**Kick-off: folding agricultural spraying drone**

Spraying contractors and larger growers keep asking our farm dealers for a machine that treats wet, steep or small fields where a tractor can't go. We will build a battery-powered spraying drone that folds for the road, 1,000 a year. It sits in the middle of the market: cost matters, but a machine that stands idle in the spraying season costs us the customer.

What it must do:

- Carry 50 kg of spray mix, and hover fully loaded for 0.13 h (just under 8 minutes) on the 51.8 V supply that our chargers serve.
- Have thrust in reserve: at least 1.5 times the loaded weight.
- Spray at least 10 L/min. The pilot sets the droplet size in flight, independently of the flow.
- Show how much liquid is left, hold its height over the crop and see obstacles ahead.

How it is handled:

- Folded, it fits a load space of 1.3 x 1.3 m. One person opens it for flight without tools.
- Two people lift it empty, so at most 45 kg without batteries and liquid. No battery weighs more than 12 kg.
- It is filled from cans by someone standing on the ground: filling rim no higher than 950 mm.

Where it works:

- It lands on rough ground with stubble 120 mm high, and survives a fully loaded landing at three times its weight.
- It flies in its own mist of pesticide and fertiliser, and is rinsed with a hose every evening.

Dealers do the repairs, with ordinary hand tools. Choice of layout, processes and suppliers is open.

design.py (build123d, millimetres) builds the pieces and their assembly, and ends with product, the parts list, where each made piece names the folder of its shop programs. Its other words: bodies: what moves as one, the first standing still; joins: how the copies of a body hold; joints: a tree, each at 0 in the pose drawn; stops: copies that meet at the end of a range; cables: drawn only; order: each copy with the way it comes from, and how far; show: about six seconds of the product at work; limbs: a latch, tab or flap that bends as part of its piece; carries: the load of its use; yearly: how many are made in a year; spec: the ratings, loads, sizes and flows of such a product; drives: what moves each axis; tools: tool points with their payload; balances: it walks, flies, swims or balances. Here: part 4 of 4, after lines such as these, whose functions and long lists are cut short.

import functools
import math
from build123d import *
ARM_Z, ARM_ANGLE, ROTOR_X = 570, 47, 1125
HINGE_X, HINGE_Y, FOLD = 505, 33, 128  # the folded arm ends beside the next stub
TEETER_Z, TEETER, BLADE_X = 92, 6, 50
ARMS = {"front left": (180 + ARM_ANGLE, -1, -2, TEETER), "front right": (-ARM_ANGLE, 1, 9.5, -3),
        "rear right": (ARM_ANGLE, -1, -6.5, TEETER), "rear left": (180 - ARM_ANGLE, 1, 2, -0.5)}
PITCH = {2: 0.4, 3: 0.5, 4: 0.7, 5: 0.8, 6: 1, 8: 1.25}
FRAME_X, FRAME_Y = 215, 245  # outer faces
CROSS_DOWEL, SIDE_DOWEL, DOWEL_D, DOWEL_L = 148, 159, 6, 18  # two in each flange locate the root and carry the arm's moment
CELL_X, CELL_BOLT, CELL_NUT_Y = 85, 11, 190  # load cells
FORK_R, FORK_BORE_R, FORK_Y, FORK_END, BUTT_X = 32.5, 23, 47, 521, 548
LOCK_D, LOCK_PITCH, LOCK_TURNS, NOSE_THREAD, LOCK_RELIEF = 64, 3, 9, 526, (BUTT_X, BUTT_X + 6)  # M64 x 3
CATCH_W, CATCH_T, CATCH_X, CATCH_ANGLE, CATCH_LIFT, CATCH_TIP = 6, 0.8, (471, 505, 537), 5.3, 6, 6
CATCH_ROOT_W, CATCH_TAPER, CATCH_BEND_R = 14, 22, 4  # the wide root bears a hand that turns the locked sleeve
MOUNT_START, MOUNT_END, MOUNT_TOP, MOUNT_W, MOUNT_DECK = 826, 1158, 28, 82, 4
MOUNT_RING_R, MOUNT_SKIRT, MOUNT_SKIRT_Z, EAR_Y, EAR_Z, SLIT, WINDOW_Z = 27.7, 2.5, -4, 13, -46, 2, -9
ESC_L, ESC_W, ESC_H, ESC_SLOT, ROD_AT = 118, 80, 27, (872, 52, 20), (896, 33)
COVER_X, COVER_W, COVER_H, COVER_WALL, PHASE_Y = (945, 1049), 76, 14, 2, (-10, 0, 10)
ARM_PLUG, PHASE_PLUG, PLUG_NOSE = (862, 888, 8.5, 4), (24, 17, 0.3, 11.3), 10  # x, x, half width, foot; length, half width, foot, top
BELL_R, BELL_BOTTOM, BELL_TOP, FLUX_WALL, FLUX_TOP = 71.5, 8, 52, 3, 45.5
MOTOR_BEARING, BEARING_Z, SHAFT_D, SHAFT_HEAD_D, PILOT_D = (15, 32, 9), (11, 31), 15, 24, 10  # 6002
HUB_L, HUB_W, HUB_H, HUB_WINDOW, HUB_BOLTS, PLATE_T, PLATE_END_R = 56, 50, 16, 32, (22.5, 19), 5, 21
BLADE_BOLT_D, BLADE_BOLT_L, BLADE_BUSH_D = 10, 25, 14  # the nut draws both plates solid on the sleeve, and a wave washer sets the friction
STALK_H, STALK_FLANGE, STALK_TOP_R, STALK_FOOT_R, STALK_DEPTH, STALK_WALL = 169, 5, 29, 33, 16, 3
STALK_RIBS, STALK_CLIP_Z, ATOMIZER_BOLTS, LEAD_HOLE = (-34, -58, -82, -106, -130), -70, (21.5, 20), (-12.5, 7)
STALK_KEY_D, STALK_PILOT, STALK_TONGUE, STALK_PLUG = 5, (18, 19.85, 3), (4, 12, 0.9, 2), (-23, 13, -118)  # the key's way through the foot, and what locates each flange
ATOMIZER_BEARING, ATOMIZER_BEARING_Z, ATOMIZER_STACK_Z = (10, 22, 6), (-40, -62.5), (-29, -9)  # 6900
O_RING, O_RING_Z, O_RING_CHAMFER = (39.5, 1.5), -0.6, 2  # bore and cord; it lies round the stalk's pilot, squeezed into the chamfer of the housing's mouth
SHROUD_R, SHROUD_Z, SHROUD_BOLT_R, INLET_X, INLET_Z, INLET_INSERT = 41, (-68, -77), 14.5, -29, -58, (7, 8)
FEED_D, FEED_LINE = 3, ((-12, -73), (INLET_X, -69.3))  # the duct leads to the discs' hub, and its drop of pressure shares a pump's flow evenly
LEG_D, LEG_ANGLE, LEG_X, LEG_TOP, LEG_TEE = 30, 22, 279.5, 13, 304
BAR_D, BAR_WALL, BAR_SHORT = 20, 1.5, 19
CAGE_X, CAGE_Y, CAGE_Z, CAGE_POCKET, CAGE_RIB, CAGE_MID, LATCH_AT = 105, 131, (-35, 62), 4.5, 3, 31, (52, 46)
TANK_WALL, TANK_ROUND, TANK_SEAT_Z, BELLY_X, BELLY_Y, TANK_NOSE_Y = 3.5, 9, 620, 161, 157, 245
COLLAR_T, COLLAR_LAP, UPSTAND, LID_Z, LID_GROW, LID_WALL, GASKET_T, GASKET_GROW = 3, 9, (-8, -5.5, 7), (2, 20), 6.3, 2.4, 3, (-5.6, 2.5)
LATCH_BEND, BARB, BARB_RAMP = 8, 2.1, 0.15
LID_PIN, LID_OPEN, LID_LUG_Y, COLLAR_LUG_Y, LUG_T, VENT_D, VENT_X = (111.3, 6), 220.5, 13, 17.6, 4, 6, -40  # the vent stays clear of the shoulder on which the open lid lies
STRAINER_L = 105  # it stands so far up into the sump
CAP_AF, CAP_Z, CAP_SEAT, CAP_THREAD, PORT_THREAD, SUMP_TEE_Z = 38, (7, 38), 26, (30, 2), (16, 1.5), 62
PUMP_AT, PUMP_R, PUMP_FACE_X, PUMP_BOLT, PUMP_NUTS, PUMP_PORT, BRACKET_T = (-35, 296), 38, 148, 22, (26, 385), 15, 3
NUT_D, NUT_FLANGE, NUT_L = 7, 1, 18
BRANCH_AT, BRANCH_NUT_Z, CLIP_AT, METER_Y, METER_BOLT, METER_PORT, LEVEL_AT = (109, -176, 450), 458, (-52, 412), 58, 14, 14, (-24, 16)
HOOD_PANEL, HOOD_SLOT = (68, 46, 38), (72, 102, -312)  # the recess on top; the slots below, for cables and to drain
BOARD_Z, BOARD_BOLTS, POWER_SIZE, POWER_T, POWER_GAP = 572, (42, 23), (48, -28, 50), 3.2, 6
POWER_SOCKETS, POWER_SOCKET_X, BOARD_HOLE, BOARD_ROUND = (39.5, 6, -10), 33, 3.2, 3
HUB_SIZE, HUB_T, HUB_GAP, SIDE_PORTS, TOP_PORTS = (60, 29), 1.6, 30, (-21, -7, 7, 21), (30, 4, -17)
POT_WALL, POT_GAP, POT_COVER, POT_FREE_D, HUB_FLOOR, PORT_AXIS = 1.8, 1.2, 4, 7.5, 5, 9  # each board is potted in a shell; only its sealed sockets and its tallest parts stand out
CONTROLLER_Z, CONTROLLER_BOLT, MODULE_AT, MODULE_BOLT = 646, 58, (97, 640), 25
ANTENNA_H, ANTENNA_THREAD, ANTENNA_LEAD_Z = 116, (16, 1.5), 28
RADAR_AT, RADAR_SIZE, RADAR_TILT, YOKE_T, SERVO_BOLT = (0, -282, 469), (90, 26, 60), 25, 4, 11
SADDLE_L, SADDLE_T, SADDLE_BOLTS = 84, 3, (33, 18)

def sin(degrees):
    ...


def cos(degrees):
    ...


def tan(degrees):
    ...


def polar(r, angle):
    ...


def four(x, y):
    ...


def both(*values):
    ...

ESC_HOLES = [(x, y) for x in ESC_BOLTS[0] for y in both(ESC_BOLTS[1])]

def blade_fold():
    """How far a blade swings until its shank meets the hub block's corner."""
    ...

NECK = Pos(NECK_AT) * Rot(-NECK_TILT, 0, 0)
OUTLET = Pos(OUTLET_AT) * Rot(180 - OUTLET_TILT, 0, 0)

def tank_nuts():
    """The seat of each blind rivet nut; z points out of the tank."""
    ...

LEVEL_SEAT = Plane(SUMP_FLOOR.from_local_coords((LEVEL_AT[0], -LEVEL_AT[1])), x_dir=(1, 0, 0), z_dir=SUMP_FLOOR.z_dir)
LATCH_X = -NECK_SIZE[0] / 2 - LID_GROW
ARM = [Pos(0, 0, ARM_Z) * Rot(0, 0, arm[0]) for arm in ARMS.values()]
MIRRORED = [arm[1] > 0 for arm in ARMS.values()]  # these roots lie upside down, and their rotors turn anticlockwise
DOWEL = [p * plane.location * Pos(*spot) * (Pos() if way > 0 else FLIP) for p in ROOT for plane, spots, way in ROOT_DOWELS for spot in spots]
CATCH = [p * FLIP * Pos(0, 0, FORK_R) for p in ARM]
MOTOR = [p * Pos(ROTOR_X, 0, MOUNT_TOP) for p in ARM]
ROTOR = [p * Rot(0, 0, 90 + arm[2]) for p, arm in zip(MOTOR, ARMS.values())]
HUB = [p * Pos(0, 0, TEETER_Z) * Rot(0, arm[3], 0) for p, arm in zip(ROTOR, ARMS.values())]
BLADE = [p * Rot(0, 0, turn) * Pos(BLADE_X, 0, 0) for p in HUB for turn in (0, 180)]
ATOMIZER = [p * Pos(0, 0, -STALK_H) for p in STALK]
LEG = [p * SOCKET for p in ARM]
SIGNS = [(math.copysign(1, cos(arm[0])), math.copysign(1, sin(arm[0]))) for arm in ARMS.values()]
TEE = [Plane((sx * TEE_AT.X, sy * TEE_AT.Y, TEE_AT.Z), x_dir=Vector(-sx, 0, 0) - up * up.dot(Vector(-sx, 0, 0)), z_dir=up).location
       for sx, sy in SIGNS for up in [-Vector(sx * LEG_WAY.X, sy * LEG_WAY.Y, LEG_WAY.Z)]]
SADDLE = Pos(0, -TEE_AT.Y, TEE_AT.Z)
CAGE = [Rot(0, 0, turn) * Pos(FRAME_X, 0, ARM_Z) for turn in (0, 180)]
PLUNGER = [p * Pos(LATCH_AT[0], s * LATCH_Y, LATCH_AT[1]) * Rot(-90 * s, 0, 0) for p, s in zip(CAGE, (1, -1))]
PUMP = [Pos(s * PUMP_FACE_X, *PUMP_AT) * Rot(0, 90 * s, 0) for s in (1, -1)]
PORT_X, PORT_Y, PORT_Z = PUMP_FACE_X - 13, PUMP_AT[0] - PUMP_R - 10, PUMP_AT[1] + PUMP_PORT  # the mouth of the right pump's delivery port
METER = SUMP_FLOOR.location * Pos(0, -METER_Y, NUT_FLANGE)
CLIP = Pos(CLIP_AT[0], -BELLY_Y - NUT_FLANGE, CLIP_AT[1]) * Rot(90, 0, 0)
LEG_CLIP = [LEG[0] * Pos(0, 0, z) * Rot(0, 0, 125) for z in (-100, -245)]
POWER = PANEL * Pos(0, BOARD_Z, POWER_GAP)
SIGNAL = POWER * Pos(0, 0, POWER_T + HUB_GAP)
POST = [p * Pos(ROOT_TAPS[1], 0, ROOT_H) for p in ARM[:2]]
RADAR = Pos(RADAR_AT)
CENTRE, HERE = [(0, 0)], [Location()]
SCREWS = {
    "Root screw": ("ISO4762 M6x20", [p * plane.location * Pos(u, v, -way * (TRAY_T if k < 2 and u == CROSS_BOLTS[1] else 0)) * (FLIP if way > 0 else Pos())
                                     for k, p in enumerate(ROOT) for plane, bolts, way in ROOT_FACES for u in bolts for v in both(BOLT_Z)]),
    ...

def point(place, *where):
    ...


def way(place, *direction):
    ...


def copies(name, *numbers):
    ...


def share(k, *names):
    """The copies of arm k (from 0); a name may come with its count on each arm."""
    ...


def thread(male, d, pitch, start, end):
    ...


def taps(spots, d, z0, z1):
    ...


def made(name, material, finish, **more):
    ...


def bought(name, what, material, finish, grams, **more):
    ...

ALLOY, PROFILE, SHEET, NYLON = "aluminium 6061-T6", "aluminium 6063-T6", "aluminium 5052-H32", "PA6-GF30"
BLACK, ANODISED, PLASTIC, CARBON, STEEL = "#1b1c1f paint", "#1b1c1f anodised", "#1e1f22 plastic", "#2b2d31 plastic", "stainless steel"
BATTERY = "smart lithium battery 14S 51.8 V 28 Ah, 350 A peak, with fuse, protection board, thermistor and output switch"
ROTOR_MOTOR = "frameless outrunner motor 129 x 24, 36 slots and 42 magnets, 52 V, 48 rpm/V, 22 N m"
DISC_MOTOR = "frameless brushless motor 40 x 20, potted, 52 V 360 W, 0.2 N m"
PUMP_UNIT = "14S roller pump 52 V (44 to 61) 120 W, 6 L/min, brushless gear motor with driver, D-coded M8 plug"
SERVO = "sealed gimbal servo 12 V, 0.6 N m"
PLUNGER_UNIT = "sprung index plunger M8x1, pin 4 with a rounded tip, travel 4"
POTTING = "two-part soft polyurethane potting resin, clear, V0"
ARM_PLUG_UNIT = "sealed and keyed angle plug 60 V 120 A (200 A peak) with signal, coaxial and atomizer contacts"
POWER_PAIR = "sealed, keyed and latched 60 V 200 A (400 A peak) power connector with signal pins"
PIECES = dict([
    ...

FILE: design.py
    made("Hood", "ASA", "#c3c6cf plastic"), made("Antenna post", ALLOY, "#2a2c30 anodised", threads=[thread(True, 6, 1, (0, 0, -8), (0, 0, -2))]),
    bought("Arm tube", "carbon fibre tube 50 x 46, cut, drilled and slotted", "carbon fibre", CARBON, 205), bought("Leg", "carbon fibre tube 30 x 26, cut and drilled", "carbon fibre", CARBON, 78),
    bought("Lug pin", "coiled spring pin ISO 8750 4 x 5", STEEL, STEEL, 0.3), bought("Mount pin", "spring pin ISO 8752 4 x 80", STEEL, STEEL, 5),
    bought("Arm hook", "adjustable hook latch 20 x 14", STEEL, STEEL, 14),
    bought("Hinge pin", "shoulder screw ISO 7379 8 x 65, M6", STEEL, STEEL, 33, threads=[thread(True, 6, 1, (0, 0, -2 * FORK_R), (0, 0, -2 * FORK_R - 11))]),
    bought("Teeter pin", "shoulder screw ISO 7379 8 x 50, M6", STEEL, STEEL, 27, threads=[thread(True, 6, 1, (0, 0, -HUB_W), (0, 0, -HUB_W - 11))]),
    bought("Hinge bush", "flanged polymer bush 8 x 10 x 10", "PA6", PLASTIC, 0.6),
    bought("Teeter bush", "flanged composite bush 8 x 10 x 9.5, flange 15", "mild steel strip with sintered bronze and PTFE lining", "tin-plated steel", 2.75),
    bought("Speed controller", "potted 14S speed controller, 61 V working and 100 V surge, 120 A, 200 A peak, CAN, with atomizer output and antenna bushing", "aluminium", BLACK, 420,
           threads=taps(ESC_HOLES, 4, MOUNT_TOP, MOUNT_TOP + 9) + taps([ROD_AT], 6, MOUNT_TOP, MOUNT_TOP + 9)),
    bought("Rod antenna", "rod antenna 2.4 GHz", "TPE", PLASTIC, 16, threads=[thread(True, 6, 1, (0, 0, MOUNT_DECK), (0, 0, MOUNT_DECK + 7))]),
    bought("Stator", ROTOR_MOTOR, "copper", "copper", 1080),
    bought("Magnet ring", ROTOR_MOTOR, "NdFeB", "nickel", 230),
    bought("Shaft washer", "washer 8.4 x 20 x 2", STEEL, STEEL, 4), bought("Blade sleeve", "spacer sleeve 10.1 x 14 x 16", STEEL, STEEL, 9),
    bought("Blade bolt", "shoulder screw ISO 7379 10 x 25, M8", STEEL, STEEL, 29, threads=[thread(True, 8, PITCH[8], (0, 0, -BLADE_BOLT_L), (0, 0, -BLADE_BOLT_L - 13))]),
    bought("Blade washer", "PTFE friction washer 14.2 x 36 x 1", "PTFE", "#2f7fc0 plastic", 2),
    bought("Blade spring", "wave washer 14.2 x 20, three waves of 0.6 strip, 1.35 high when free, 300 N at 1", "stainless spring steel 301", STEEL, 0.7, flexible=True),
    bought("Atomizer stator", DISC_MOTOR, "copper", "copper", 125),
    bought("Atomizer rotor", DISC_MOTOR, "NdFeB", "nickel", 29),
    bought("Atomizer circlip", "shaft circlip DIN 471 10 x 1, groove 9.6 x 1.1", "spring steel", "blackened steel", 0.4, flexible=True),
    bought("Hose fitting", "push-in fitting M6, 8 mm hose", "brass", "nickel", 9, threads=[thread(True, 6, 1, (0, 0, 0), (0, 0, -6))]),
    bought("Beam grommet", "oval grommet 42 x 29", "rubber EPDM", "black rubber", 2), bought("Tray grommet", "edge grommet 63 x 67", "rubber EPDM", "black rubber", 4),
    bought("Shaft seal", "radial shaft seal 13 x 22 x 5, FKM", "rubber FKM", "black rubber", 2), bought("Atomizer plug", "sealed and keyed in-line connector, 3 poles, 60 V 10 A", "PA6", PLASTIC, 6),
    bought("Arm plug", ARM_PLUG_UNIT, "PA6-GF30 V0", "#e08a1e plastic", 24), bought("Phase plug", "sealed and keyed motor plug, 3 poles, 60 V 120 A (200 A peak)", "PA6-GF30 V0", PLASTIC, 22),
    bought("Hose reducer", "push-in reducer, 12 mm stem to 10 mm hose", "PBT", "#d8d8d4 plastic", 5), bought("Hose collar", "hose sleeve 10 x 15 x 14", "silicone", "#f4f4f2 plastic", 1.5),
    bought("Lead seal", "sealing bush for a 4 mm cable in a 7 mm hole", "rubber EPDM", "black rubber", 0.3),
    bought("Leg clip", "cable clamp for 30 mm tube", "PA6", PLASTIC, 3, flexible=True), bought("Cable clip", "P-clip 6 mm", "PA6", PLASTIC, 1),
    bought("Height radar", "height radar 24 GHz, 12 V 2 W, CAN", "PC", PLASTIC, 110, threads=taps(four(*SADDLE_BOLTS), 4, -BAR_D / 2, -BAR_D / 2 - 9)),
    bought("Forward radar", "obstacle radar 77 GHz, 12 V 3 W, CAN", "PC", "#2c2f34 plastic", 120, threads=[thread(False, 5, 0.8, (-RADAR_SIZE[0] / 2, 0, 0), (9 - RADAR_SIZE[0] / 2, 0, 0))]),
    bought("Camera", "sealed camera 12 V 2 W with coaxial video output, on an M5 stem", "aluminium", "#3a3b3e paint", 45, threads=[thread(True, 5, 0.8, (-RADAR_SIZE[0] / 2, 0, 0), (7 - RADAR_SIZE[0] / 2, 0, 0))]),
    bought("Servo case", SERVO, "aluminium", BLACK, 32), bought("Servo shaft", SERVO, STEEL, STEEL, 4),
    bought("Battery socket", "sealed blade socket 60 V 200 A (400 A peak) with sprung contacts and data pins", "PA6-GF30 V0", PLASTIC, 160),
    bought("Latch body", PLUNGER_UNIT, STEEL, STEEL, 6, threads=[thread(True, 8, 1, (0, 0, -1), (0, 0, -15))]), bought("Latch pin", PLUNGER_UNIT, STEEL, "black", 6),
    bought("Battery pack", BATTERY, "aluminium", "#7d7874 paint", 9300), bought("Battery head", BATTERY, "PC-ABS V0", "#a9a7a6 plastic", 650),
    bought("Battery handle", BATTERY, "TPE", "#1c2533 plastic", 50), bought("Load cell", "planar beam load cell 50 kg", "aluminium", "aluminium", 42),
    bought("Tank nut", "closed-end knurled rivet nut M5, sealed", STEEL, STEEL, 3, threads=taps(CENTRE, 5, NUT_FLANGE, NUT_FLANGE - NUT_L)),
    bought("Fill strainer", "tank filling strainer, 50 mesh", "PP", "#d8d8d4 plastic", 45), bought("Vent valve", "snap-in two-way breather valve 14 mm, duckbill and umbrella", "silicone", "#86878c plastic", 1),
    bought("Sump strainer", "suction strainer 15 x 130 with sealing rim, 80 mesh, 30 cm2 of screen", "rubber EPDM", "black rubber", 8),
    bought("Sump tee", "swivelling push-in branch tee M16x1.5, 12 mm hose", "PBT", "#3a3b3e plastic", 38, threads=[thread(True, *PORT_THREAD, (0, 0, CAP_Z[1] - 10), (0, 0, CAP_Z[1]))]),
    bought("Level sensor", "liquid level sensor 5 V, push-in with seal, 3-pole M8 plug", "PP", PLASTIC, 12),
    bought("Flow meter", "magnetic flow meter 12 V, 0.3 to 10 L/min", "PBT", PLASTIC, 70),
    bought("Branch fitting", "push-in Y fitting 10 to 2 x 8 mm, on an M5 stud", "PBT", PLASTIC, 18,
           threads=[thread(True, 5, 0.8, *((0, -BELLY_Y - NUT_FLANGE - BRANCH_AT[1] + y, BRANCH_NUT_Z - BRANCH_AT[2]) for y in (0, 9)))]),
    bought("Pump case", PUMP_UNIT, "PA6-GF30", PLASTIC, 780, threads=taps(four(PUMP_BOLT, PUMP_BOLT), 4, 0, -10)), bought("Pump rotor", PUMP_UNIT, STEEL, STEEL, 90),
    bought("Power potting", POTTING, "polyurethane rubber", "clear", 70), bought("Hub potting", POTTING, "polyurethane rubber", "clear", 70),
    bought("Long standoff", "hexagon standoff M3 x 25, male and female", "brass", "brass", 5.5,
           threads=[thread(True, 3, 0.5, (0, 0, 0), (0, 0, -12)), *taps(CENTRE, 3, HUB_GAP - HUB_FLOOR, HUB_GAP - HUB_FLOOR - 8)]),
    bought("Power socket", POWER_PAIR + ", board socket", "PA6-GF30 V0", PLASTIC, 22), bought("Power plug", POWER_PAIR + ", cable plug", "PA6-GF30 V0", "#e08a1e plastic", 20),
    bought("Flight controller", "flight controller 12 V 6 W, two CAN buses, programmable boundary and motor stop, inertial sensors on dampers of their own, sealed finned case", "aluminium", "#55565a paint", 150),
    bought("Radio module", "sealed radio and video link 12 V 5 W, two antenna sockets", "aluminium", BLACK, 35), bought("Satellite receiver", "sealed RTK receiver 5 V 2 W, heading from two antennas", "aluminium", BLACK, 35),
    bought("Satellite antenna", "helical satellite antenna 24 mm", "PC", "#2a2c30 plastic", 22, threads=[thread(True, *ANTENNA_THREAD, (0, 0, 0), (0, 0, -8))]),
    bought("Lid pin", "grooved pin ISO 8745 4 x 40", STEEL, STEEL, 4), ("Inlet insert", {"bought": f"INSERT M6x{INLET_INSERT[1]}", "finish": "brass"}),
    ("Housing seal", {"bought": f"ORING {O_RING[0]}x{O_RING[1]}", "finish": "black rubber"}),
    *((name, {"bought": standard, "finish": STEEL}) for name, standard in [
        ("Root dowel", f"ISO2338 {DOWEL_D}x{DOWEL_L}"), ("Atomizer nut", "ISO10511 M3"), ("Hinge nut", "ISO7040 M6"), ("Teeter nut", "ISO7040 M6"), ("Blade nut", "ISO7040 M8"), ("Disc nut", "ISO7040 M8"),
        ("Motor bearing outer", "BEARING 6002"), ("Motor bearing inner", "BEARING 6002"), ("Atomizer bearing outer", "BEARING 6900"), ("Atomizer bearing inner", "BEARING 6900"),
        *((name, screw[0]) for name, screw in SCREWS.items())]),
])

UP, DOWN, FRONT, BACK, RIGHT, LEFT = [0, 0, 1], [0, 0, -1], [0, -1, 0], [0, 1, 0], [1, 0, 0], [-1, 0, 0]
BLADES = [copies("Anticlockwise blade" if mirrored else "Clockwise blade", k // 2 * 2 + 1, k // 2 * 2 + 2) for k, mirrored in enumerate(MIRRORED)]
BODIES, JOINS, JOINTS, LIMBS, STOPS, DRIVES = {"frame": []}, [], [], [], [], []

for k, (side, (_, sense, skew, teeter)) in enumerate(ARMS.items()):
    one = lambda name: f"{name}-{k + 1}"
    arm, rotor, hub = f"{side} arm", f"{side} rotor", f"{side} hub"
    BODIES[arm] = share(k, "Hinge lug", ("Hinge bush", 2), "Arm tube", ("Lug pin", 2), "Motor mount", "Mount pin", ("Pinch screw", 4), "Speed controller", ("Controller screw", 4), "Lead cover", ("Cover screw", 2),
                        "Motor guard", "Motor base", ("Motor screw", 4), "Stator", ("Motor bearing outer", 2), "Stalk", ("Stalk screw", 4), "Lead seal", "Housing seal", "Atomizer housing", ("Atomizer screw", 4),
                        "Atomizer stator", ("Atomizer bearing outer", 2), "Disc shroud", ("Shroud screw", 3), "Inlet insert", "Hose fitting",
                        "Shaft seal", ("Atomizer nut", 4), "Atomizer plug", "Arm plug", "Phase plug") + ([] if MIRRORED[k] else copies("Rod antenna", k // 2 + 1))
    BODIES[f"{side} sleeve"] = share(k, "Lock sleeve")
    BODIES[rotor] = share(k, "Motor shaft", ("Motor bearing inner", 2), "Bearing spacer", "Shaft washer", "Shaft screw", "Bell cap", "Flux ring", "Magnet ring", "Teeter post",
                          ("Post screw", 4), ("Teeter bush", 2))
    BODIES[hub] = share(k, "Hub block", ("Hub plate", 2), ("Upper hub screw", 4), ("Lower hub screw", 4), "Teeter pin", "Teeter nut", ("Blade sleeve", 2), ("Blade spring", 2), ("Blade washer", 2),
                        ("Blade bolt", 2), ("Blade nut", 2))
    BODIES[f"{side} holder"] = share(k, "Blade holder")
    BODIES[f"{side} discs"] = share(k, "Atomizer shaft", ("Atomizer bearing inner", 2), "Atomizer circlip", "Atomizer rotor", "Upper disc", "Lower disc", "Disc nut")
    JOINS += [[one(a), one(b), how] for a, b, how in [
        ("Hinge fork", "Arm root", "glue"), ("Arm tube", "Hinge lug", "glue"), ("Motor mount", "Arm tube", "clamp"), ("Motor guard", "Motor mount", "glue"), ("Leg", "Leg socket", "glue"), ("Stator", "Motor base", "glue"),
        ("Mount pin", "Motor mount", "press"), ("Motor shaft", "Bell cap", "press"), ("Flux ring", "Bell cap", "glue"), ("Magnet ring", "Flux ring", "glue"), ("Atomizer stator", "Atomizer housing", "glue"),
        ("Atomizer rotor", "Atomizer shaft", "glue"), ("Atomizer circlip", "Atomizer shaft", "snap"), ("Lead seal", "Stalk", "press"), ("Shaft seal", "Atomizer housing", "press"),
        ("Arm plug", "Speed controller", "press"), ("Phase plug", "Speed controller", "press"),
        ("Inlet insert", "Disc shroud", "press")]]
    JOINS += [[copy, one(seat), "press"] for name, seat in [
        ("Hinge bush", "Hinge lug"), ("Lug pin", "Hinge lug"), ("Teeter bush", "Teeter post"), ("Motor bearing outer", "Motor base")] for copy in share(k, (name, 2))]
    JOINS += [[copy, one(seat), how] for ring, seat, hows in (("outer", "Atomizer housing", ("press", "glue")), ("inner", "Atomizer shaft", ("glue", "press")))
              for copy, how in zip(share(k, (f"Atomizer bearing {ring}", 2)), hows)]
    JOINS += [[copy, one("Arm root"), "press"] for copy in share(k, ("Root dowel", 4))]
    JOINTS += [
        {"name": f"{side} fold", "type": "hinge", "on": "frame", "moves": arm, "at": point(ARM[k], HINGE_X, HINGE_Y, 0), "axis": UP, "range": [0, FOLD],
         "holds_by": [one("Lock sleeve"), one("Hinge fork")],
         "after": {f"{side} catch": CATCH_LIFT, f"{side} lock": 360 * LOCK_TURNS, f"{side} spin": -skew, f"{side} teeter": -teeter, f"{side} blade 1": 89, f"{side} blade 2": -89}},
        {"name": f"{side} lock", "type": "screw", "on": "frame", "moves": f"{side} sleeve", "at": point(ARM[k], BUTT_X, 0, 0), "axis": way(ARM[k], 1, 0, 0), "pitch": LOCK_PITCH,
         "range": [0, 360 * LOCK_TURNS], "comes_out": True, "after": {f"{side} catch": CATCH_LIFT}, "holds_by": [one("Sleeve catch"), one("Lock sleeve")]},
        {"name": f"{side} spin", "type": "hinge", "on": arm, "moves": rotor, "at": point(MOTOR[k], 0, 0, BEARING_Z[1]), "axis": UP},
        {"name": f"{side} teeter", "type": "hinge", "on": rotor, "moves": hub, "at": point(HUB[k], 0, 0, 0), "axis": way(HUB[k], 0, 1, 0),
         "range": [-TEETER - teeter, TEETER - teeter], "holds_by": "load"},
        {"name": f"{side} holder", "type": "slide", "on": rotor, "moves": f"{side} holder", "at": point(ROTOR[k], 0, 0, BELL_TOP), "axis": way(ROTOR[k], 0, 1, 0), "range": [0, 90], "comes_out": True,
         "holds_by": [one("Blade holder"), one("Teeter post")]},
        {"name": f"{side} atomizer", "type": "hinge", "on": arm, "moves": f"{side} discs", "at": point(ATOMIZER[k], 0, 0, ATOMIZER_BEARING_Z[0]), "axis": UP}]
    LIMBS += [{"name": f"{side} catch", "of": one("Sleeve catch"), "box": [[CATCH_X[1] - 0.5, -CATCH_ROOT_W, -1], [CATCH_X[2] + CATCH_TIP + 2, CATCH_ROOT_W, 10]], "at": point(CATCH[k], CATCH_X[1] - 0.5, 0, 0),
               "axis": way(CATCH[k], 0, -1, 0), "range": [0, CATCH_LIFT]}]
    STOPS += [{"joint": f"{side} fold", "at": end, "between": [one("Hinge lug"), one("Hinge fork")]} for end in (0, FOLD)]
    STOPS += [{"joint": f"{side} lock", "at": 0, "between": [one("Lock sleeve"), one("Hinge lug")]}]
    STOPS += [{"joint": f"{side} teeter", "at": end - teeter, "between": [f"Hub plate-{2 * k + 1}", one("Teeter post")]} for end in both(TEETER)]
    for n, copy in enumerate(BLADES[k]):
        name, place = f"{side} blade {n + 1}", BLADE[2 * k + n]
        BODIES[name] = [copy]
        JOINTS += [{"name": name, "type": "hinge", "on": hub, "moves": name, "at": point(place, 0, 0, 0), "axis": way(place, 0, 0, 1), "range": [-blade_fold(), blade_fold()],
                    "after": {f"{side} teeter": -teeter}, "holds_by": [f"Blade spring-{2 * k + n + 1}", copy]}]
        STOPS += [{"joint": name, "at": end, "between": [copy, one("Hub block")]} for end in both(blade_fold())]
    DRIVES += [{"joint": f"{side} spin", "by": [one("Stator"), one("Magnet ring")], "rated": 22, "peak": 40, "speed": 12600},
               {"joint": f"{side} atomizer", "by": [one("Atomizer stator"), one("Atomizer rotor")], "rated": 0.2, "peak": 0.4, "speed": 96000}]

for k, side in enumerate(("right", "left")):
    BODIES[f"{side} battery"] = share(k, "Battery pack", "Battery head", "Battery handle")
    BODIES[f"{side} latch"] = share(k, "Latch pin")
    BODIES[f"{side} pump"] = share(k, "Pump rotor")
    JOINTS += [
        {"name": f"{side} latch", "type": "slide", "on": "frame", "moves": f"{side} latch", "at": point(PLUNGER[k], 0, 0, 0), "axis": way(PLUNGER[k], 0, 0, 1), "range": [0, 4]},
        {"name": f"{side} battery", "type": "slide", "on": "frame", "moves": f"{side} battery", "at": point(CAGE[k], LATCH_AT[0], 0, 0), "axis": UP, "range": [0, 270],
         "comes_out": True, "holds_by": share(k, "Latch pin", "Battery pack"), "after": {f"{side} latch": 4}},
        {"name": f"{side} pump", "type": "hinge", "on": "frame", "moves": f"{side} pump", "at": point(PUMP[k], 0, 0, -30), "axis": way(PUMP[k], 0, 0, 1)}]
    JOINS += [[*share(k, "Battery head", part), "glue"] for part in ("Battery pack", "Battery handle")]
    JOINS += [[*share(k, "Hose reducer", "Pump case"), "press"]]
    STOPS += [{"joint": f"{side} battery", "at": 0, "between": share(k, "Battery head", "Battery cage")}]
    DRIVES += [{"joint": f"{side} pump", "by": share(k, "Pump case", "Pump rotor"), "rated": 1.5, "peak": 3, "speed": 3000}]

BODIES["radar"] = ["Forward radar-1", "Camera-1", "Servo shaft-1"]
BODIES["lid"] = ["Lid-1", "Vent valve-1"]
JOINTS += [{"name": "radar tilt", "type": "hinge", "on": "frame", "moves": "radar", "at": list(RADAR_AT), "axis": RIGHT, "range": [-RADAR_TILT, RADAR_TILT]},
           {"name": "lid", "type": "hinge", "on": "frame", "moves": "lid", "at": point(NECK, LID_PIN[0], 0, LID_PIN[1]), "axis": way(NECK, 0, 1, 0), "range": [0, LID_OPEN],
            "after": {"lid latch": LATCH_BEND}}]
LIMBS += [{"name": "lid latch", "of": "Lid-1", "box": [[LATCH_X - 8, -14, -23], [LATCH_X + LID_WALL + 0.2, 14, LID_Z[0] - 0.2]],
           "at": point(NECK, LATCH_X + LID_WALL / 2, 0, LID_Z[0] - 0.2), "axis": way(NECK, 0, 1, 0), "range": [0, LATCH_BEND]}]
STOPS += [{"joint": "lid", "at": 0, "between": ["Lid-1", "Lid gasket-1"]}, {"joint": "lid", "at": LID_OPEN, "between": ["Lid-1", "Tank-1"]}]
DRIVES += [{"joint": "radar tilt", "by": ["Servo case-1", "Servo shaft-1"], "rated": 0.3, "peak": 0.6, "speed": 300}]
TANK_NUTS = copies("Tank nut", *range(1, len(tank_nuts()) + 1))
JOINS += [*([nut, "Tank-1", "crimp"] for nut in TANK_NUTS), *([f"Power socket-{n}", "Power board-1", "solder"] for n in range(1, 7)),
          *([f"Power plug-{n}", f"Power socket-{n}", "press"] for n in range(1, 7)),  # the plugs are pushed in and latch
          *([f"{kind} potting-1", f"{kind} {part}-1", "glue"] for kind in ("Power", "Hub") for part in ("shell", "board")),
          ["Filler collar-1", "Tank-1", "weld"], ["Sump outlet-1", "Tank-1", "weld"],
          ["Lid gasket-1", "Filler collar-1", "press"], ["Fill strainer-1", "Filler collar-1", "rests"], ["Lid pin-1", "Filler collar-1", "press"], ["Vent valve-1", "Lid-1", "snap"],
          ["Level sensor-1", "Tank-1", "snap"], ["Servo shaft-1", "Forward radar-1", "press"], ["Leg clip-1", "Leg-1", "clamp"], ["Leg clip-2", "Leg-1", "clamp"],
          ["Radar saddle-1", "Crossbar-1", "clamp"], *([f"{kind} grommet-{n}", wall, "snap"] for kind, wall in (("Beam", "Front beam-1"), ("Tray", "Tray-1")) for n in (1, 2))]


def put(names, direction=None, travel=60):
    return {"put": [names] if isinstance(names, str) else names, **({"from": direction, "travel": travel} if direction else {})}


def drive_in(name, numbers=None):
    """Screws go in along their axes, those that point the same way in one step."""
    standard, places = SCREWS[name]
    steps = {}
    for n in numbers or range(1, len(places) + 1):
        steps.setdefault(tuple(round(v, 4) + 0 for v in way(places[n - 1], 0, 0, 1)), []).append(f"{name}-{n}")
    return [put(names, list(direction), int(standard.split("x")[1]) + 2) for direction, names in steps.items()]


def drive_in_arm(k, name):
    count = len(SCREWS[name][1]) // 4
    return drive_in(name, range(k * count + 1, (k + 1) * count + 1))


def stalk_screws(k):
    """Each is set in its hole from the side, and driven with a straight key through the stalk's foot."""
    return [{"put": [f"Stalk screw-{4 * k + n + 1}" for n in pair], "path": [[0, 0, -16], way(ARM[k], 0, 70 * s, 0)]} for pair, s in (((0, 1), 1), ((2, 3), -1))]


def bearing(name, n, direction, travel=45):
    return put([f"{name} outer-{n}", f"{name} inner-{n}"], direction, travel)


def frame_steps():
    out = [way(p, 1, 0, 0) for p in ARM]
    beam_screws = lambda k, *which: drive_in("Root screw", [8 * k + n for n in which])
    steps = [put("Front beam-1"), put(copies("Beam grommet", 1, 2), FRONT, 10), put("Arm root-1", out[0], 120), put("Arm root-2", out[1], 120), *beam_screws(0, 1, 2), *beam_screws(1, 1, 2), put(copies("Side beam", 1, 2), BACK, 70),
             {"group": "rear", "steps": [put("Rear beam-1"), put("Arm root-3", out[2], 120), put("Arm root-4", out[3], 120), *beam_screws(2, 1, 2, 3, 4), *beam_screws(3, 1, 2, 3, 4)]},
             put("@rear", BACK, 70)]
    for k in range(4):
        steps += [put(copies("Root dowel", 4 * k + n + 1, 4 * k + n + 2), way(DOWEL[4 * k + n], 0, 0, -1), DOWEL_L + 2) for n in (0, 2)]
        steps += [*beam_screws(k, 5, 6, 7, 8), put(share(k, "Hinge fork"), out[k], 50), put(share(k, "Arm hook"), way(ARM[k], 0, -1, 0), 20), put(share(k, "Leg socket"), DOWN, 20)]
    steps += [*drive_in("Fork screw"), *drive_in("Hook screw"), *drive_in("Blanking screw"), *drive_in("Socket screw")]
    steps += [put(share(k, "Leg"), way(LEG[k], 0, 0, -1), 45) for k in range(4)]
    return steps + drive_in("Leg screw") + [put(copies("Leg clip", 1, 2), way(LEG[0], 0, 0, -1), 220)]


def gear_steps():
    """The skids and crossbars are offered up to the legs, and the tees close over each meeting."""
    steps = [put(copies("Skid", 1, 2), DOWN, 60), put(copies("Crossbar", 1, 2), DOWN, 60)]
    for k in range(4):
        steps += [put(share(k, "Tee back"), way(TEE[k], 0, -1, 0), 30), put(share(k, "Tee cap"), way(TEE[k], 0, 1, 0), 30)]
        steps += [step for name in ("Tee bolt", "Crossbar bolt", "Tee screw") for step in drive_in_arm(k, name)]
    return steps + [put("Radar saddle-1", UP, 30), put("Height radar-1", DOWN, 20), *drive_in("Saddle screw")]


def motor_steps(k):
    one = lambda name: f"{name}-{k + 1}"
    bell = [put(one("Bell cap")), put(one("Motor shaft"), UP, 45), put(one("Flux ring"), DOWN, 10), put(one("Magnet ring"), DOWN, 35), put(one("Teeter post"), UP, 10),
            *drive_in_arm(k, "Post screw"), put(f"Teeter bush-{2 * k + 1}", way(ROTOR[k], 0, -1, 0), 12), put(f"Teeter bush-{2 * k + 2}", way(ROTOR[k], 0, 1, 0), 12)]
    return [put(one("Motor base")), bearing("Motor bearing", 2 * k + 2, UP), put(one("Bearing spacer"), DOWN, 35), bearing("Motor bearing", 2 * k + 1, DOWN), put(one("Stator"), UP, 40),
            {"group": f"bell {k + 1}", "steps": bell}, put(f"@bell {k + 1}", UP, 50), put(one("Shaft washer"), DOWN, 15), *drive_in_arm(k, "Shaft screw")]


def atomizer_steps(k):
    one = lambda name: f"{name}-{k + 1}"
    spindle = [put(one("Atomizer shaft")), bearing("Atomizer bearing", 2 * k + 2, UP, 60)]
    motor = [put(one("Atomizer housing")), bearing("Atomizer bearing", 2 * k + 1, UP), {"group": f"spindle {k + 1}", "steps": spindle}, put(f"@spindle {k + 1}", DOWN, 70),
             put(one("Atomizer circlip"), UP, 40), put(one("Shaft seal"), DOWN, 35), put(one("Atomizer rotor"), UP, 35), put(one("Atomizer stator"), UP, 35)]
    shroud = [put(one("Disc shroud")), put(one("Inlet insert"), UP, 10), put(one("Hose fitting"), UP, 10)]
    nuts = [{"put": [f"Atomizer nut-{4 * k + n + 1}" for n in pair], "path": [[0, 0, 10], way(ARM[k], 0, 70 * s, 0)]} for pair, s in (((0, 1), 1), ((2, 3), -1))]
    return [{"group": f"atomizer {k + 1}", "steps": motor}, put(f"@atomizer {k + 1}", DOWN, 10), *drive_in_arm(k, "Atomizer screw"), *nuts,
            {"group": f"shroud {k + 1}", "steps": shroud}, put(f"@shroud {k + 1}", DOWN, 65), *drive_in_arm(k, "Shroud screw"),
            put(one("Upper disc"), DOWN, 25), put(one("Lower disc"), DOWN, 20), put(one("Disc nut"), DOWN, 12), put(one("Atomizer plug"), way(ARM[k], 0, 1, 0), 30)]


def propeller_steps(k):
    up = way(HUB[k], 0, 0, 1)
    return [put(f"Hub plate-{2 * k + 1}"), put(share(k, "Hub block"), up, 20), *drive_in_arm(k, "Lower hub screw"), put(share(k, ("Blade bolt", 2)), way(HUB[k], 0, 0, -1), 40), put(share(k, ("Blade sleeve", 2)), up, 35),
            put(share(k, ("Blade spring", 2)), up, 35), put(BLADES[k], up, 45), put(share(k, ("Blade washer", 2)), up, 20), put(f"Hub plate-{2 * k + 2}", up, 20), *drive_in_arm(k, "Upper hub screw"),
            put(share(k, ("Blade nut", 2)), up, 12)]


def arm_steps(k):
    """The mount goes on bare; the leads are then drawn up through its slot and plugged into the speed controller."""
    one, out = (lambda name: f"{name}-{k + 1}"), way(ARM[k], 1, 0, 0)
    tube = [put(one("Hinge lug")), put(f"Hinge bush-{2 * k + 1}", UP, 12), put(f"Hinge bush-{2 * k + 2}", DOWN, 12), put(one("Arm tube"), out, 80),
            put(f"Lug pin-{2 * k + 1}", UP, 8), put(f"Lug pin-{2 * k + 2}", DOWN, 8)]
    return [{"group": f"tube {k + 1}", "steps": tube}, put(f"@tube {k + 1}", way(ARM[k], 0, 1, 0), 70), put(one("Hinge pin"), UP, 80), put(one("Hinge nut"), DOWN, 14),
            put(one("Lock sleeve"), out, 520), put(one("Sleeve catch"), DOWN, 10), *drive_in_arm(k, "Catch screw"),
            put(one("Motor mount"), out, 215), put(one("Mount pin"), way(ARM[k], 0, 1, 0), 85), *drive_in_arm(k, "Pinch screw"),
            {"group": f"controller {k + 1}", "steps": [put(one("Speed controller")), put(one("Arm plug"), DOWN, 12)]}, put(f"@controller {k + 1}", UP, 30), *drive_in_arm(k, "Controller screw"),
            {"group": f"motor {k + 1}", "steps": motor_steps(k)}, put(f"@motor {k + 1}", UP, 15), *drive_in_arm(k, "Motor screw"),
            put(one("Phase plug"), out, 12), put(one("Lead cover"), UP, 16), *drive_in_arm(k, "Cover screw"),
            put(one("Motor guard"), DOWN, 70), put(one("Stalk"), DOWN, 10), *stalk_screws(k), put(one("Lead seal"), DOWN, 10), put(one("Housing seal"), DOWN, 10), *atomizer_steps(k)]


def tank_steps():
    neck, spout, floor = way(NECK, 0, 0, 1), way(OUTLET, 0, 0, 1), way(METER, 0, 0, 1)
    steps = [put("Tank-1"), *(put(nut, list(seat.z_dir), 20) for nut, seat in zip(TANK_NUTS, tank_nuts())), put("Filler collar-1", neck, 20), put("Lid gasket-1", neck, 10),
             put("Fill strainer-1", neck, 80), put("Lid-1", neck, 45), put("Lid pin-1", way(NECK, 0, -1, 0), 45), put("Vent valve-1", neck, 12), put("Level sensor-1", floor, 30),
             put("Sump outlet-1", spout, 10), put("Sump strainer-1", spout, STRAINER_L + 30), put("Sump cap-1", spout, 25), put("Sump tee-1", spout, 15), put("Flow meter-1", floor, 10),
             put("Cable clip-1", FRONT, 15)]
    for k, out in enumerate((RIGHT, LEFT)):
        steps += [{"group": f"pump {k + 1}", "steps": [put(share(k, "Pump case", "Pump rotor")), put(share(k, "Hose reducer"), FRONT, 12), put(share(k, "Pump bracket"), out, 10),
                                                       *drive_in("Pump screw", range(4 * k + 1, 4 * k + 5))]},
                  put(f"@pump {k + 1}", out, 110)]
    return steps + drive_in("Bracket screw")


def bay_steps():
    sockets, plugs = copies("Power socket", *range(1, 7)), copies("Power plug", *range(1, 7))
    potted = lambda kind: [put(f"{kind} shell-1", BACK, 16), {"put": [f"{kind} potting-1"], "in_place": "poured"}]
    return [put("Radar yoke-1", FRONT, 10), *drive_in("Yoke screw"), put("Forward radar-1", FRONT, 40), put("Camera-1", LEFT, 20), put(["Servo case-1", "Servo shaft-1"], RIGHT, 20),
            *drive_in("Servo screw"), put("Tray-1", FRONT, 20), put(copies("Tray grommet", 1, 2), FRONT, 10), *drive_in("Root screw", (3, 4, 11, 12)),
            {"group": "power", "steps": [put("Power board-1"), put(sockets, FRONT, 10), *potted("Power")]}, put("@power", FRONT, 10), put(copies("Long standoff", 1, 2, 3, 4), FRONT, 30),
            put(plugs[:3], RIGHT, 15), put(plugs[3:], LEFT, 15), {"group": "hub", "steps": [put("Hub board-1"), *potted("Hub")]}, put("@hub", FRONT, 10), *drive_in("Board screw"),
            put(["Flight controller-1", "Radio module-1", "Satellite receiver-1"], FRONT, 10), *drive_in("Module screw")]


ORDER = [*frame_steps(), *gear_steps(), put(copies("Load cell", 1, 2, 3, 4), UP, 10), *drive_in("Cell screw"), put(copies("Battery socket", 1, 2), UP, 10), *drive_in("Battery socket screw"),
         put("Battery cage-1", RIGHT, 10), put("Battery cage-2", LEFT, 10), *drive_in("Cage screw"), *bay_steps(), *(step for k in range(4) for step in arm_steps(k)),
         put(copies("Rod antenna", 1, 2), DOWN, 15), put(copies("Antenna post", 1, 2), UP, 12), put(copies("Satellite antenna", 1, 2), UP, 12),
         put(copies("Tank pad", 1, 2, 3, 4), UP, 10), {"group": "tank", "steps": tank_steps()}, put("@tank", UP, 480), *drive_in("Tank screw"),
         put(copies("Branch fitting", 1, 2), FRONT, 15), put(copies("Hose collar", 1, 2), FRONT, 15), put("Hood-1", FRONT, 90), *drive_in("Hood screw")]
for k in range(4):
    ORDER += [{"group": f"propeller {k + 1}", "steps": propeller_steps(k)}, put(f"@propeller {k + 1}", UP, 45), put(share(k, "Teeter pin"), way(HUB[k], 0, -1, 0), 65),
              put(share(k, "Teeter nut"), way(HUB[k], 0, 1, 0), 14), put(share(k, "Blade holder"), way(ROTOR[k], 0, 1, 0), 90)]
for k in range(2):
    ORDER += [put(share(k, "Latch body", "Latch pin"), BACK, 22), {**put(BODIES[("right battery", "left battery")[k]], UP, 270), "aside": {f"Latch pin-{k + 1}": [0, 4, 0]}}]


def lead(d, finish, *corners):
    """A cable or hose through corners (body, point), each rounded to a little over three diameters, or (body, point, direction)."""
    spots = [Vector(*corner[1]) for corner in corners]
    ways = [(b - a).normalized() for a, b in zip(spots, spots[1:])]
    rows = [(corners[0][0], spots[0], ways[0])]
    for (body, _, *given), spot, before, after in zip(corners[1:], spots[1:], ways, ways[1:]):
        reach = 3.15 * d * tan(before.get_angle(after) / 2)
        rows += [(body, spot, *given)] if given else [(body, spot - before * reach, before), (body, spot + after * reach, after)] if reach > 1 else [(body, spot, before)]
    rows += [(corners[-1][0], spots[-1], ways[-1])]
    return {"d": d, "finish": finish, "through": [[body, [round(v, 2) for v in spot], [round(v, 4) for v in heading]] for body, spot, heading in rows]}


def via(place, *spots, body="frame"):
    return [(body, point(place, *spot)) for spot in spots]


def twist(k, arm, z, phase=0):
    """Cables and hose lie in four loose turns, in a braided sleeve; drawn tight they give up 90 mm, and the folded hinge asks 75."""
    start, ramp, pitch, turns = TWIST
    length, rows = turns * pitch + ramp, []
    for s in range(0, length + 1, 25):
        rate = min(s, ramp, length - s) / ramp
        angle = phase + 360 / pitch * (rate ** 2 * ramp / 2 + max(0, s - ramp) if s < length - ramp else turns * pitch - rate ** 2 * ramp / 2)
        swing = 2 * math.pi * z * rate / pitch
        rows += [("frame" if start + s < BUTT_X else arm, point(ARM[k], start + s, z * sin(angle), z * cos(angle)), Vector(way(ARM[k], 1, swing * cos(angle), -swing * sin(angle))).normalized())]
    return rows


def frame(*spots, side=1):
    return [("frame", (side * x, y, z)) for x, y, z in spots]


def from_hub(port, side, *spots):
    """Out of a socket on the hub board's side, and down through the hood's slot."""
    x, z = HOOD_SLOT[0] + 5 + 6 * port, BOARD_Z + SIDE_PORTS[port]
    return frame((HUB_SIZE[0], HUB_Y, z), (x, HUB_Y, z), (x, HUB_Y, 518 - 2 * port), *spots, side=side)


# Rails: two fused 51.8 V packs (58.8 V full), 160 A each in hover and 350 A peak, feed the power board through two 16 mm2 cores each, and
#   report charge, cells and faults through a data lead. The packs switch their own output, and the remote control disarms the motors; a flying
#   machine has no wired stop button. The bus is clamped at 97 V, and all that hangs on it bears a surge of 100 V.
# 51.8 V, 4 x 79 A (175 A peak): a 12 mm cable (2 x 10 mm2 in PTFE, 5.2 each, and a CAN pair) runs through each arm to the plug under its speed
#   controller. This drives the rotor's motor by three 10 mm2 phase wires on a plug, without sensors or brake, and the atomizer (7 A) by a 4 mm
#   lead with an in-line plug.
# 51.8 V, 6 A: the fused feed to the hub board, and from there the two pumps (2.5 A each, own fuses and drivers). Their sockets are
#   D-coded and the level sensor's has three poles, so that no plug fits a socket of a higher voltage.
# 12 V, 1.1 A, from two converters of 1 A that feed nothing else: flight controller, which feeds the radio and the satellite receiver.
# 12 V, 0.95 A at most, from a third, with a resettable fuse for each socket: both radars, camera, tilt servo and flow meter. The level
#   sensor (5 V) and the load cells (3.3 V, two chains) hang on the same converter.
# Signals: one CAN bus joins the flight controller to the speed controllers and the packs, a second to the pumps and sensors. Coaxial cables
#   run from the receiver to each satellite antenna, and from the radio to the camera and to both rod antennas.
RUBBER, HOSE = "black rubber", "clear"
PLUG_X, PLUG_Y, HUB_Y, BEAM_Y, DUCT_Z, HOSE_Z = POWER_SOCKET_X + 34, point(POWER, 0, 0, POWER_T + POT_COVER + 10.5)[1], point(SIGNAL, 0, 0, HUB_T + PORT_AXIS)[1], 13 - FRAME_Y, 13.5, -15
TWIST = (350, 60, 110, 4)  # start, run-in, pitch, turns
BRANCH_FOOT = (BRANCH_AT[0], BRANCH_AT[1], BRANCH_AT[2] + 8)
CABLES = []
for k, side in enumerate(ARMS):
    arm, (sx, sy), foot, inlet = f"{side} arm", SIGNS[k], EAR_Z - STALK_H, ROTOR_X + INLET_X
    plug, z = BOARD_Z + POWER_SOCKETS[1 if sy < 0 else 2], ARM_Z - 6.3 * sy
    corner = [(-BEAM_Y / tan(ARM_ANGLE), BEAM_Y, z)] if sy < 0 else [(206, BEAM_Y, z), (206, 206 * tan(ARM_ANGLE), ARM_Z + 6)]
    CABLES += [lead(12, RUBBER, *frame((PLUG_X, PLUG_Y, plug), (91, PLUG_Y, plug), (114, BEAM_Y, z), *corner, side=sx),
                    *twist(k, arm, DUCT_Z), *via(ARM[k], (ARM_PLUG[0] + 1, 0, DUCT_Z), body=arm))]
    y = BRANCH_AT[1] + 7 * sy
    rise = [(BRANCH_AT[0], y, 551), (*polar(264, -ARM_ANGLE), 551)] if sy < 0 else [(BRANCH_AT[0], y, 520), (135, y, 551), (174, -128, 551), (174, 174 * tan(ARM_ANGLE), 551)]
    CABLES += [lead(8, "black plastic", *frame((BRANCH_AT[0], y, BRANCH_AT[2] + 27), *rise, side=sx), *via(ARM[k], (305, 0, -19), (335, 0, HOSE_Z)), *twist(k, arm, HOSE_Z),
                    *via(ARM[k], (1072, 0, HOSE_Z), (1072, 0, -64), (inlet, 0, -95), (inlet, 0, -135), (inlet - 9, 0, foot + 25), (inlet - 9, 0, foot - 12),
                         (inlet, 0, foot - 28), (inlet, 0, foot + INLET_Z + 6), body=arm))]
    CABLES += [lead(6, RUBBER, *via(ARM[k], (MOUNT_START + ESC_L + PHASE_PLUG[0], y, MOUNT_TOP + 5.8), (1000, y, MOUNT_TOP + 5.8), (1030, y, MOUNT_TOP + 3.1),
                                    (1061, y, MOUNT_TOP + 3.1), (1066.5, y, MOUNT_TOP + 6.5), body=arm)) for y in PHASE_Y]
    CABLES += [lead(4, RUBBER, *via(ARM[k], (ARM_PLUG[1], 0, 10), (910, 0, 10), (1085, 9, 10), (1085, 9, -62), (ROTOR_X + STALK_PLUG[0], STALK_PLUG[1], -85), (ROTOR_X + STALK_PLUG[0], STALK_PLUG[1], foot + 38),
                                    (ROTOR_X + LEAD_HOLE[0], 0, foot + 16), (ROTOR_X + LEAD_HOLE[0], 0, foot - 5), body=arm))]

for k, s in enumerate((1, -1)):
    z = BOARD_Z + POWER_SOCKETS[0]
    top, tee = BOARD_Z + HUB_SIZE[1], point(OUTLET, 0, 0, SUMP_TEE_Z)
    CABLES += [lead(d, colour, *frame((196 + u, -45, z + v), (196 + u, -100 - u / 3, z + v), (122 + u, -215 - u / 3, z + v), (108 + u, PLUG_Y - u, z + v), (PLUG_X, PLUG_Y - u, z + v), side=s))
               for d, colour, u, v in ((8, RUBBER, 4.3, 0), (8, "#b02a22 plastic", -4.3, 0), (3, RUBBER, 0, -5.5))]
    CABLES += [lead(3, RUBBER, *frame((TOP_PORTS[0], HUB_Y, top), (TOP_PORTS[0], HUB_Y, top + 12), (62, HUB_Y, top + 12), (CELL_X, -280, 594), (CELL_X, -258, 602), (CELL_X, -FRAME_Y, 604), side=s)),
               lead(3, RUBBER, *frame((CELL_X + 12, -195, 604), (112, -180, 596), (168, -124, 590), (168, 124, 590), (112, 180, 596), (CELL_X + 12, 195, 604), side=s)),
               lead(4, RUBBER, *frame((CONTROLLER_BOLT - 6, -265, MODULE_AT[1]), (MODULE_AT[0] - MODULE_BOLT + 5, -265, MODULE_AT[1]), side=s)),
               lead(4, RUBBER, *from_hub(2, s, (135, -190, 505), (BELLY_X + 3, -128, 500), (BELLY_X + 3, -112, 337), (100, -82, 330), (92, -54, 315))),
               lead(12, HOSE, *frame((18, *tee[1:]), (58, *tee[1:]), (100, -154, 249), (128, -134, 270), (PORT_X, -108, PUMP_AT[1] - PUMP_PORT), (PORT_X, PORT_Y + 8, PUMP_AT[1] - PUMP_PORT), side=s))]
    end = [(-104, -284, 627), (-104, -282, 644), (-104, -269, 644)] if s < 0 else [(100, -284, 627), (-88, -284, 627), (-90, -282, 644), (-90, -269, 644)]
    CABLES += [lead(3, RUBBER, *via(POST[1 - k], (0, 0, ANTENNA_H - 8), (0, 0, ANTENNA_LEAD_Z), (-28, 0, ANTENNA_LEAD_Z)), *frame((200, -232, 611), (135, -236, 611), (121.5, -241, 603),
                                                                                                                                (121.5, -286, 600), (121.5, -286, 620), side=s), *frame(*end))]
# The radio's two feeds enter the front beam beside the right arms' cables.
RADIO_Z = MODULE_AT[1] - 14
for k, phase, run in ((0, -90, [(79, -259, RADIO_Z), (79, -259, 577), (90, -241, 577), (90, -222, 577), (-225, -222, 577)]),
                      (2, 90, [(79, -266, RADIO_Z), (79, -266, ARM_Z), (104, -224, ARM_Z), (140, -222, 581), (194, -222, 581), (194, 228, ARM_Z)])):
    arm = f"{list(ARMS)[k]} arm"
    CABLES += [lead(2.5, RUBBER, *frame(*run), *twist(k, arm, DUCT_Z, phase), *via(ARM[k], (ARM_PLUG[0] + 11, 7.5 * sin(phase), ARM_PLUG[3] + 2), body=arm))]
CABLES += [
    lead(3, RUBBER, *via(RADAR, (-85, 2, 17), (-85, 2, 32), body="radar"), *frame((-85, -291, 528), (-85, -291, 633), (MODULE_AT[0], -291, 633), (MODULE_AT[0], -269, 633))),
    lead(5, RUBBER, *frame((TOP_PORTS[1], HUB_Y, top), (TOP_PORTS[1], HUB_Y, top + 16), (TOP_PORTS[1], PLUG_Y + 10.5, top + 16))),
    lead(5, RUBBER, *frame((TOP_PORTS[2], HUB_Y, top), (TOP_PORTS[2], HUB_Y, MODULE_AT[1]), (TOP_PORTS[2], -279, MODULE_AT[1]))),
    lead(4, RUBBER, *from_hub(0, 1), *via(RADAR, (20, 0, 47), (20, 0, RADAR_SIZE[2] / 2), body="radar")),
    lead(4, RUBBER, *from_hub(0, -1), *via(RADAR, (-75, -2, 30), (-75, -2, 17), body="radar")),
    lead(4, RUBBER, *from_hub(1, 1), *via(RADAR, (83, 2, 22), (83, 2, 7))),
    lead(4, RUBBER, *from_hub(1, -1), *via(CLIP, (-9, 75, 4.5), (-9, -25, 4.5)), *frame((-62, -174, 335), (-60, -135, 270)), *via(LEVEL_SEAT.location, (0, 0, 38), (0, 0, 11))),
    lead(4, RUBBER, *from_hub(3, 1, (135, -190, 498), (BELLY_X, -134, 493), (BELLY_X + 3, -118, 335), (72, -92, 326), (48, -84, 245)), *via(METER, (14, 0, 52), (14, 0, METER_PORT + 10))),
    lead(4, RUBBER, *from_hub(3, -1), *via(LEG_CLIP[0], (LEG_D / 2 + 10, 0, 22)), *via(LEG_CLIP[1], (LEG_D / 2 + 10, 0, -22)), *via(SADDLE, (-170, -16, 0), (-70, -18, -20), (-43, -18, -20))),
    lead(10, HOSE, *frame((PORT_X, PORT_Y - 1, PORT_Z), (PORT_X, -168, PORT_Z), (*BRANCH_FOOT[:2], 375), BRANCH_FOOT)),
    lead(10, HOSE, *frame((-PORT_X, PORT_Y - 1, PORT_Z), (-PORT_X, -124, PORT_Z), (-72, -124, PORT_Z), (-58, -116, 234), (66, -116, 234)), *via(METER, (66, 0, METER_PORT), (26, 0, METER_PORT))),
    lead(10, HOSE, *via(METER, (-26, 0, METER_PORT), (-66, 0, METER_PORT)), *frame((100, -130, 268), (BRANCH_AT[0], -186, 300), (*BRANCH_FOOT[:2], 375), BRANCH_FOOT, side=-1))]

SPIN = {f"{side} spin": 180 * arm[1] for side, arm in ARMS.items()}
SPRAY = {**{f"{side} atomizer": 720 for side in ARMS}, "right pump": 360, "left pump": 360}
LEVEL = {f"{side} teeter": -arm[3] for side, arm in ARMS.items()}

product = {
    "name": "Folding agricultural spraying drone",
    "yearly": 1000,
    "pieces": PIECES,
    "bodies": BODIES,
    "joins": JOINS,
    "joints": JOINTS,
    "stops": STOPS,
    "drives": DRIVES,
    "limbs": LIMBS,
    "balances": True,
    "tools": [{"on": "Tank-1", "at": [0, 0, 580], "payload_kg": 50}],
    "carries": [{"on": ["Tank-1"], "newtons": 490}],
    "cables": CABLES,
    "order": ORDER,
    "show": [{"move": {"lid latch": LATCH_BEND}, "seconds": 0.2}, {"move": {"lid": 100}, "seconds": 0.6}, {"move": {"lid": 0}, "seconds": 0.5}, {"move": {"lid latch": 0, **LEVEL}, "seconds": 0.3},
             {"move": {**SPIN, "radar tilt": 20}, "seconds": 1.5},
             {"move": {**{joint: 4 * turn for joint, turn in SPIN.items()}, **SPRAY, "radar tilt": -15}, "seconds": 3, "steady": True}],
    "spec": {"grams": 67000, "volts": 51.8, "watts": 16200, "run_hours": 0.13,
             "flows": [{"of": "spray mix", "bar": 0.05, "in": point(NECK, 0, 0, -10), "out": point(OUTLET, 24, 0, SUMP_TEE_Z), "bore": 8},
                       {"of": "spray mix", "bar": 0.8, "in": point(ATOMIZER[0], INLET_X, 0, INLET_Z + 18), "out": point(ATOMIZER[0], FEED_LINE[0][0] - 1.5, 0, FEED_LINE[0][1] + 0.3), "bore": 2.5}]},
}
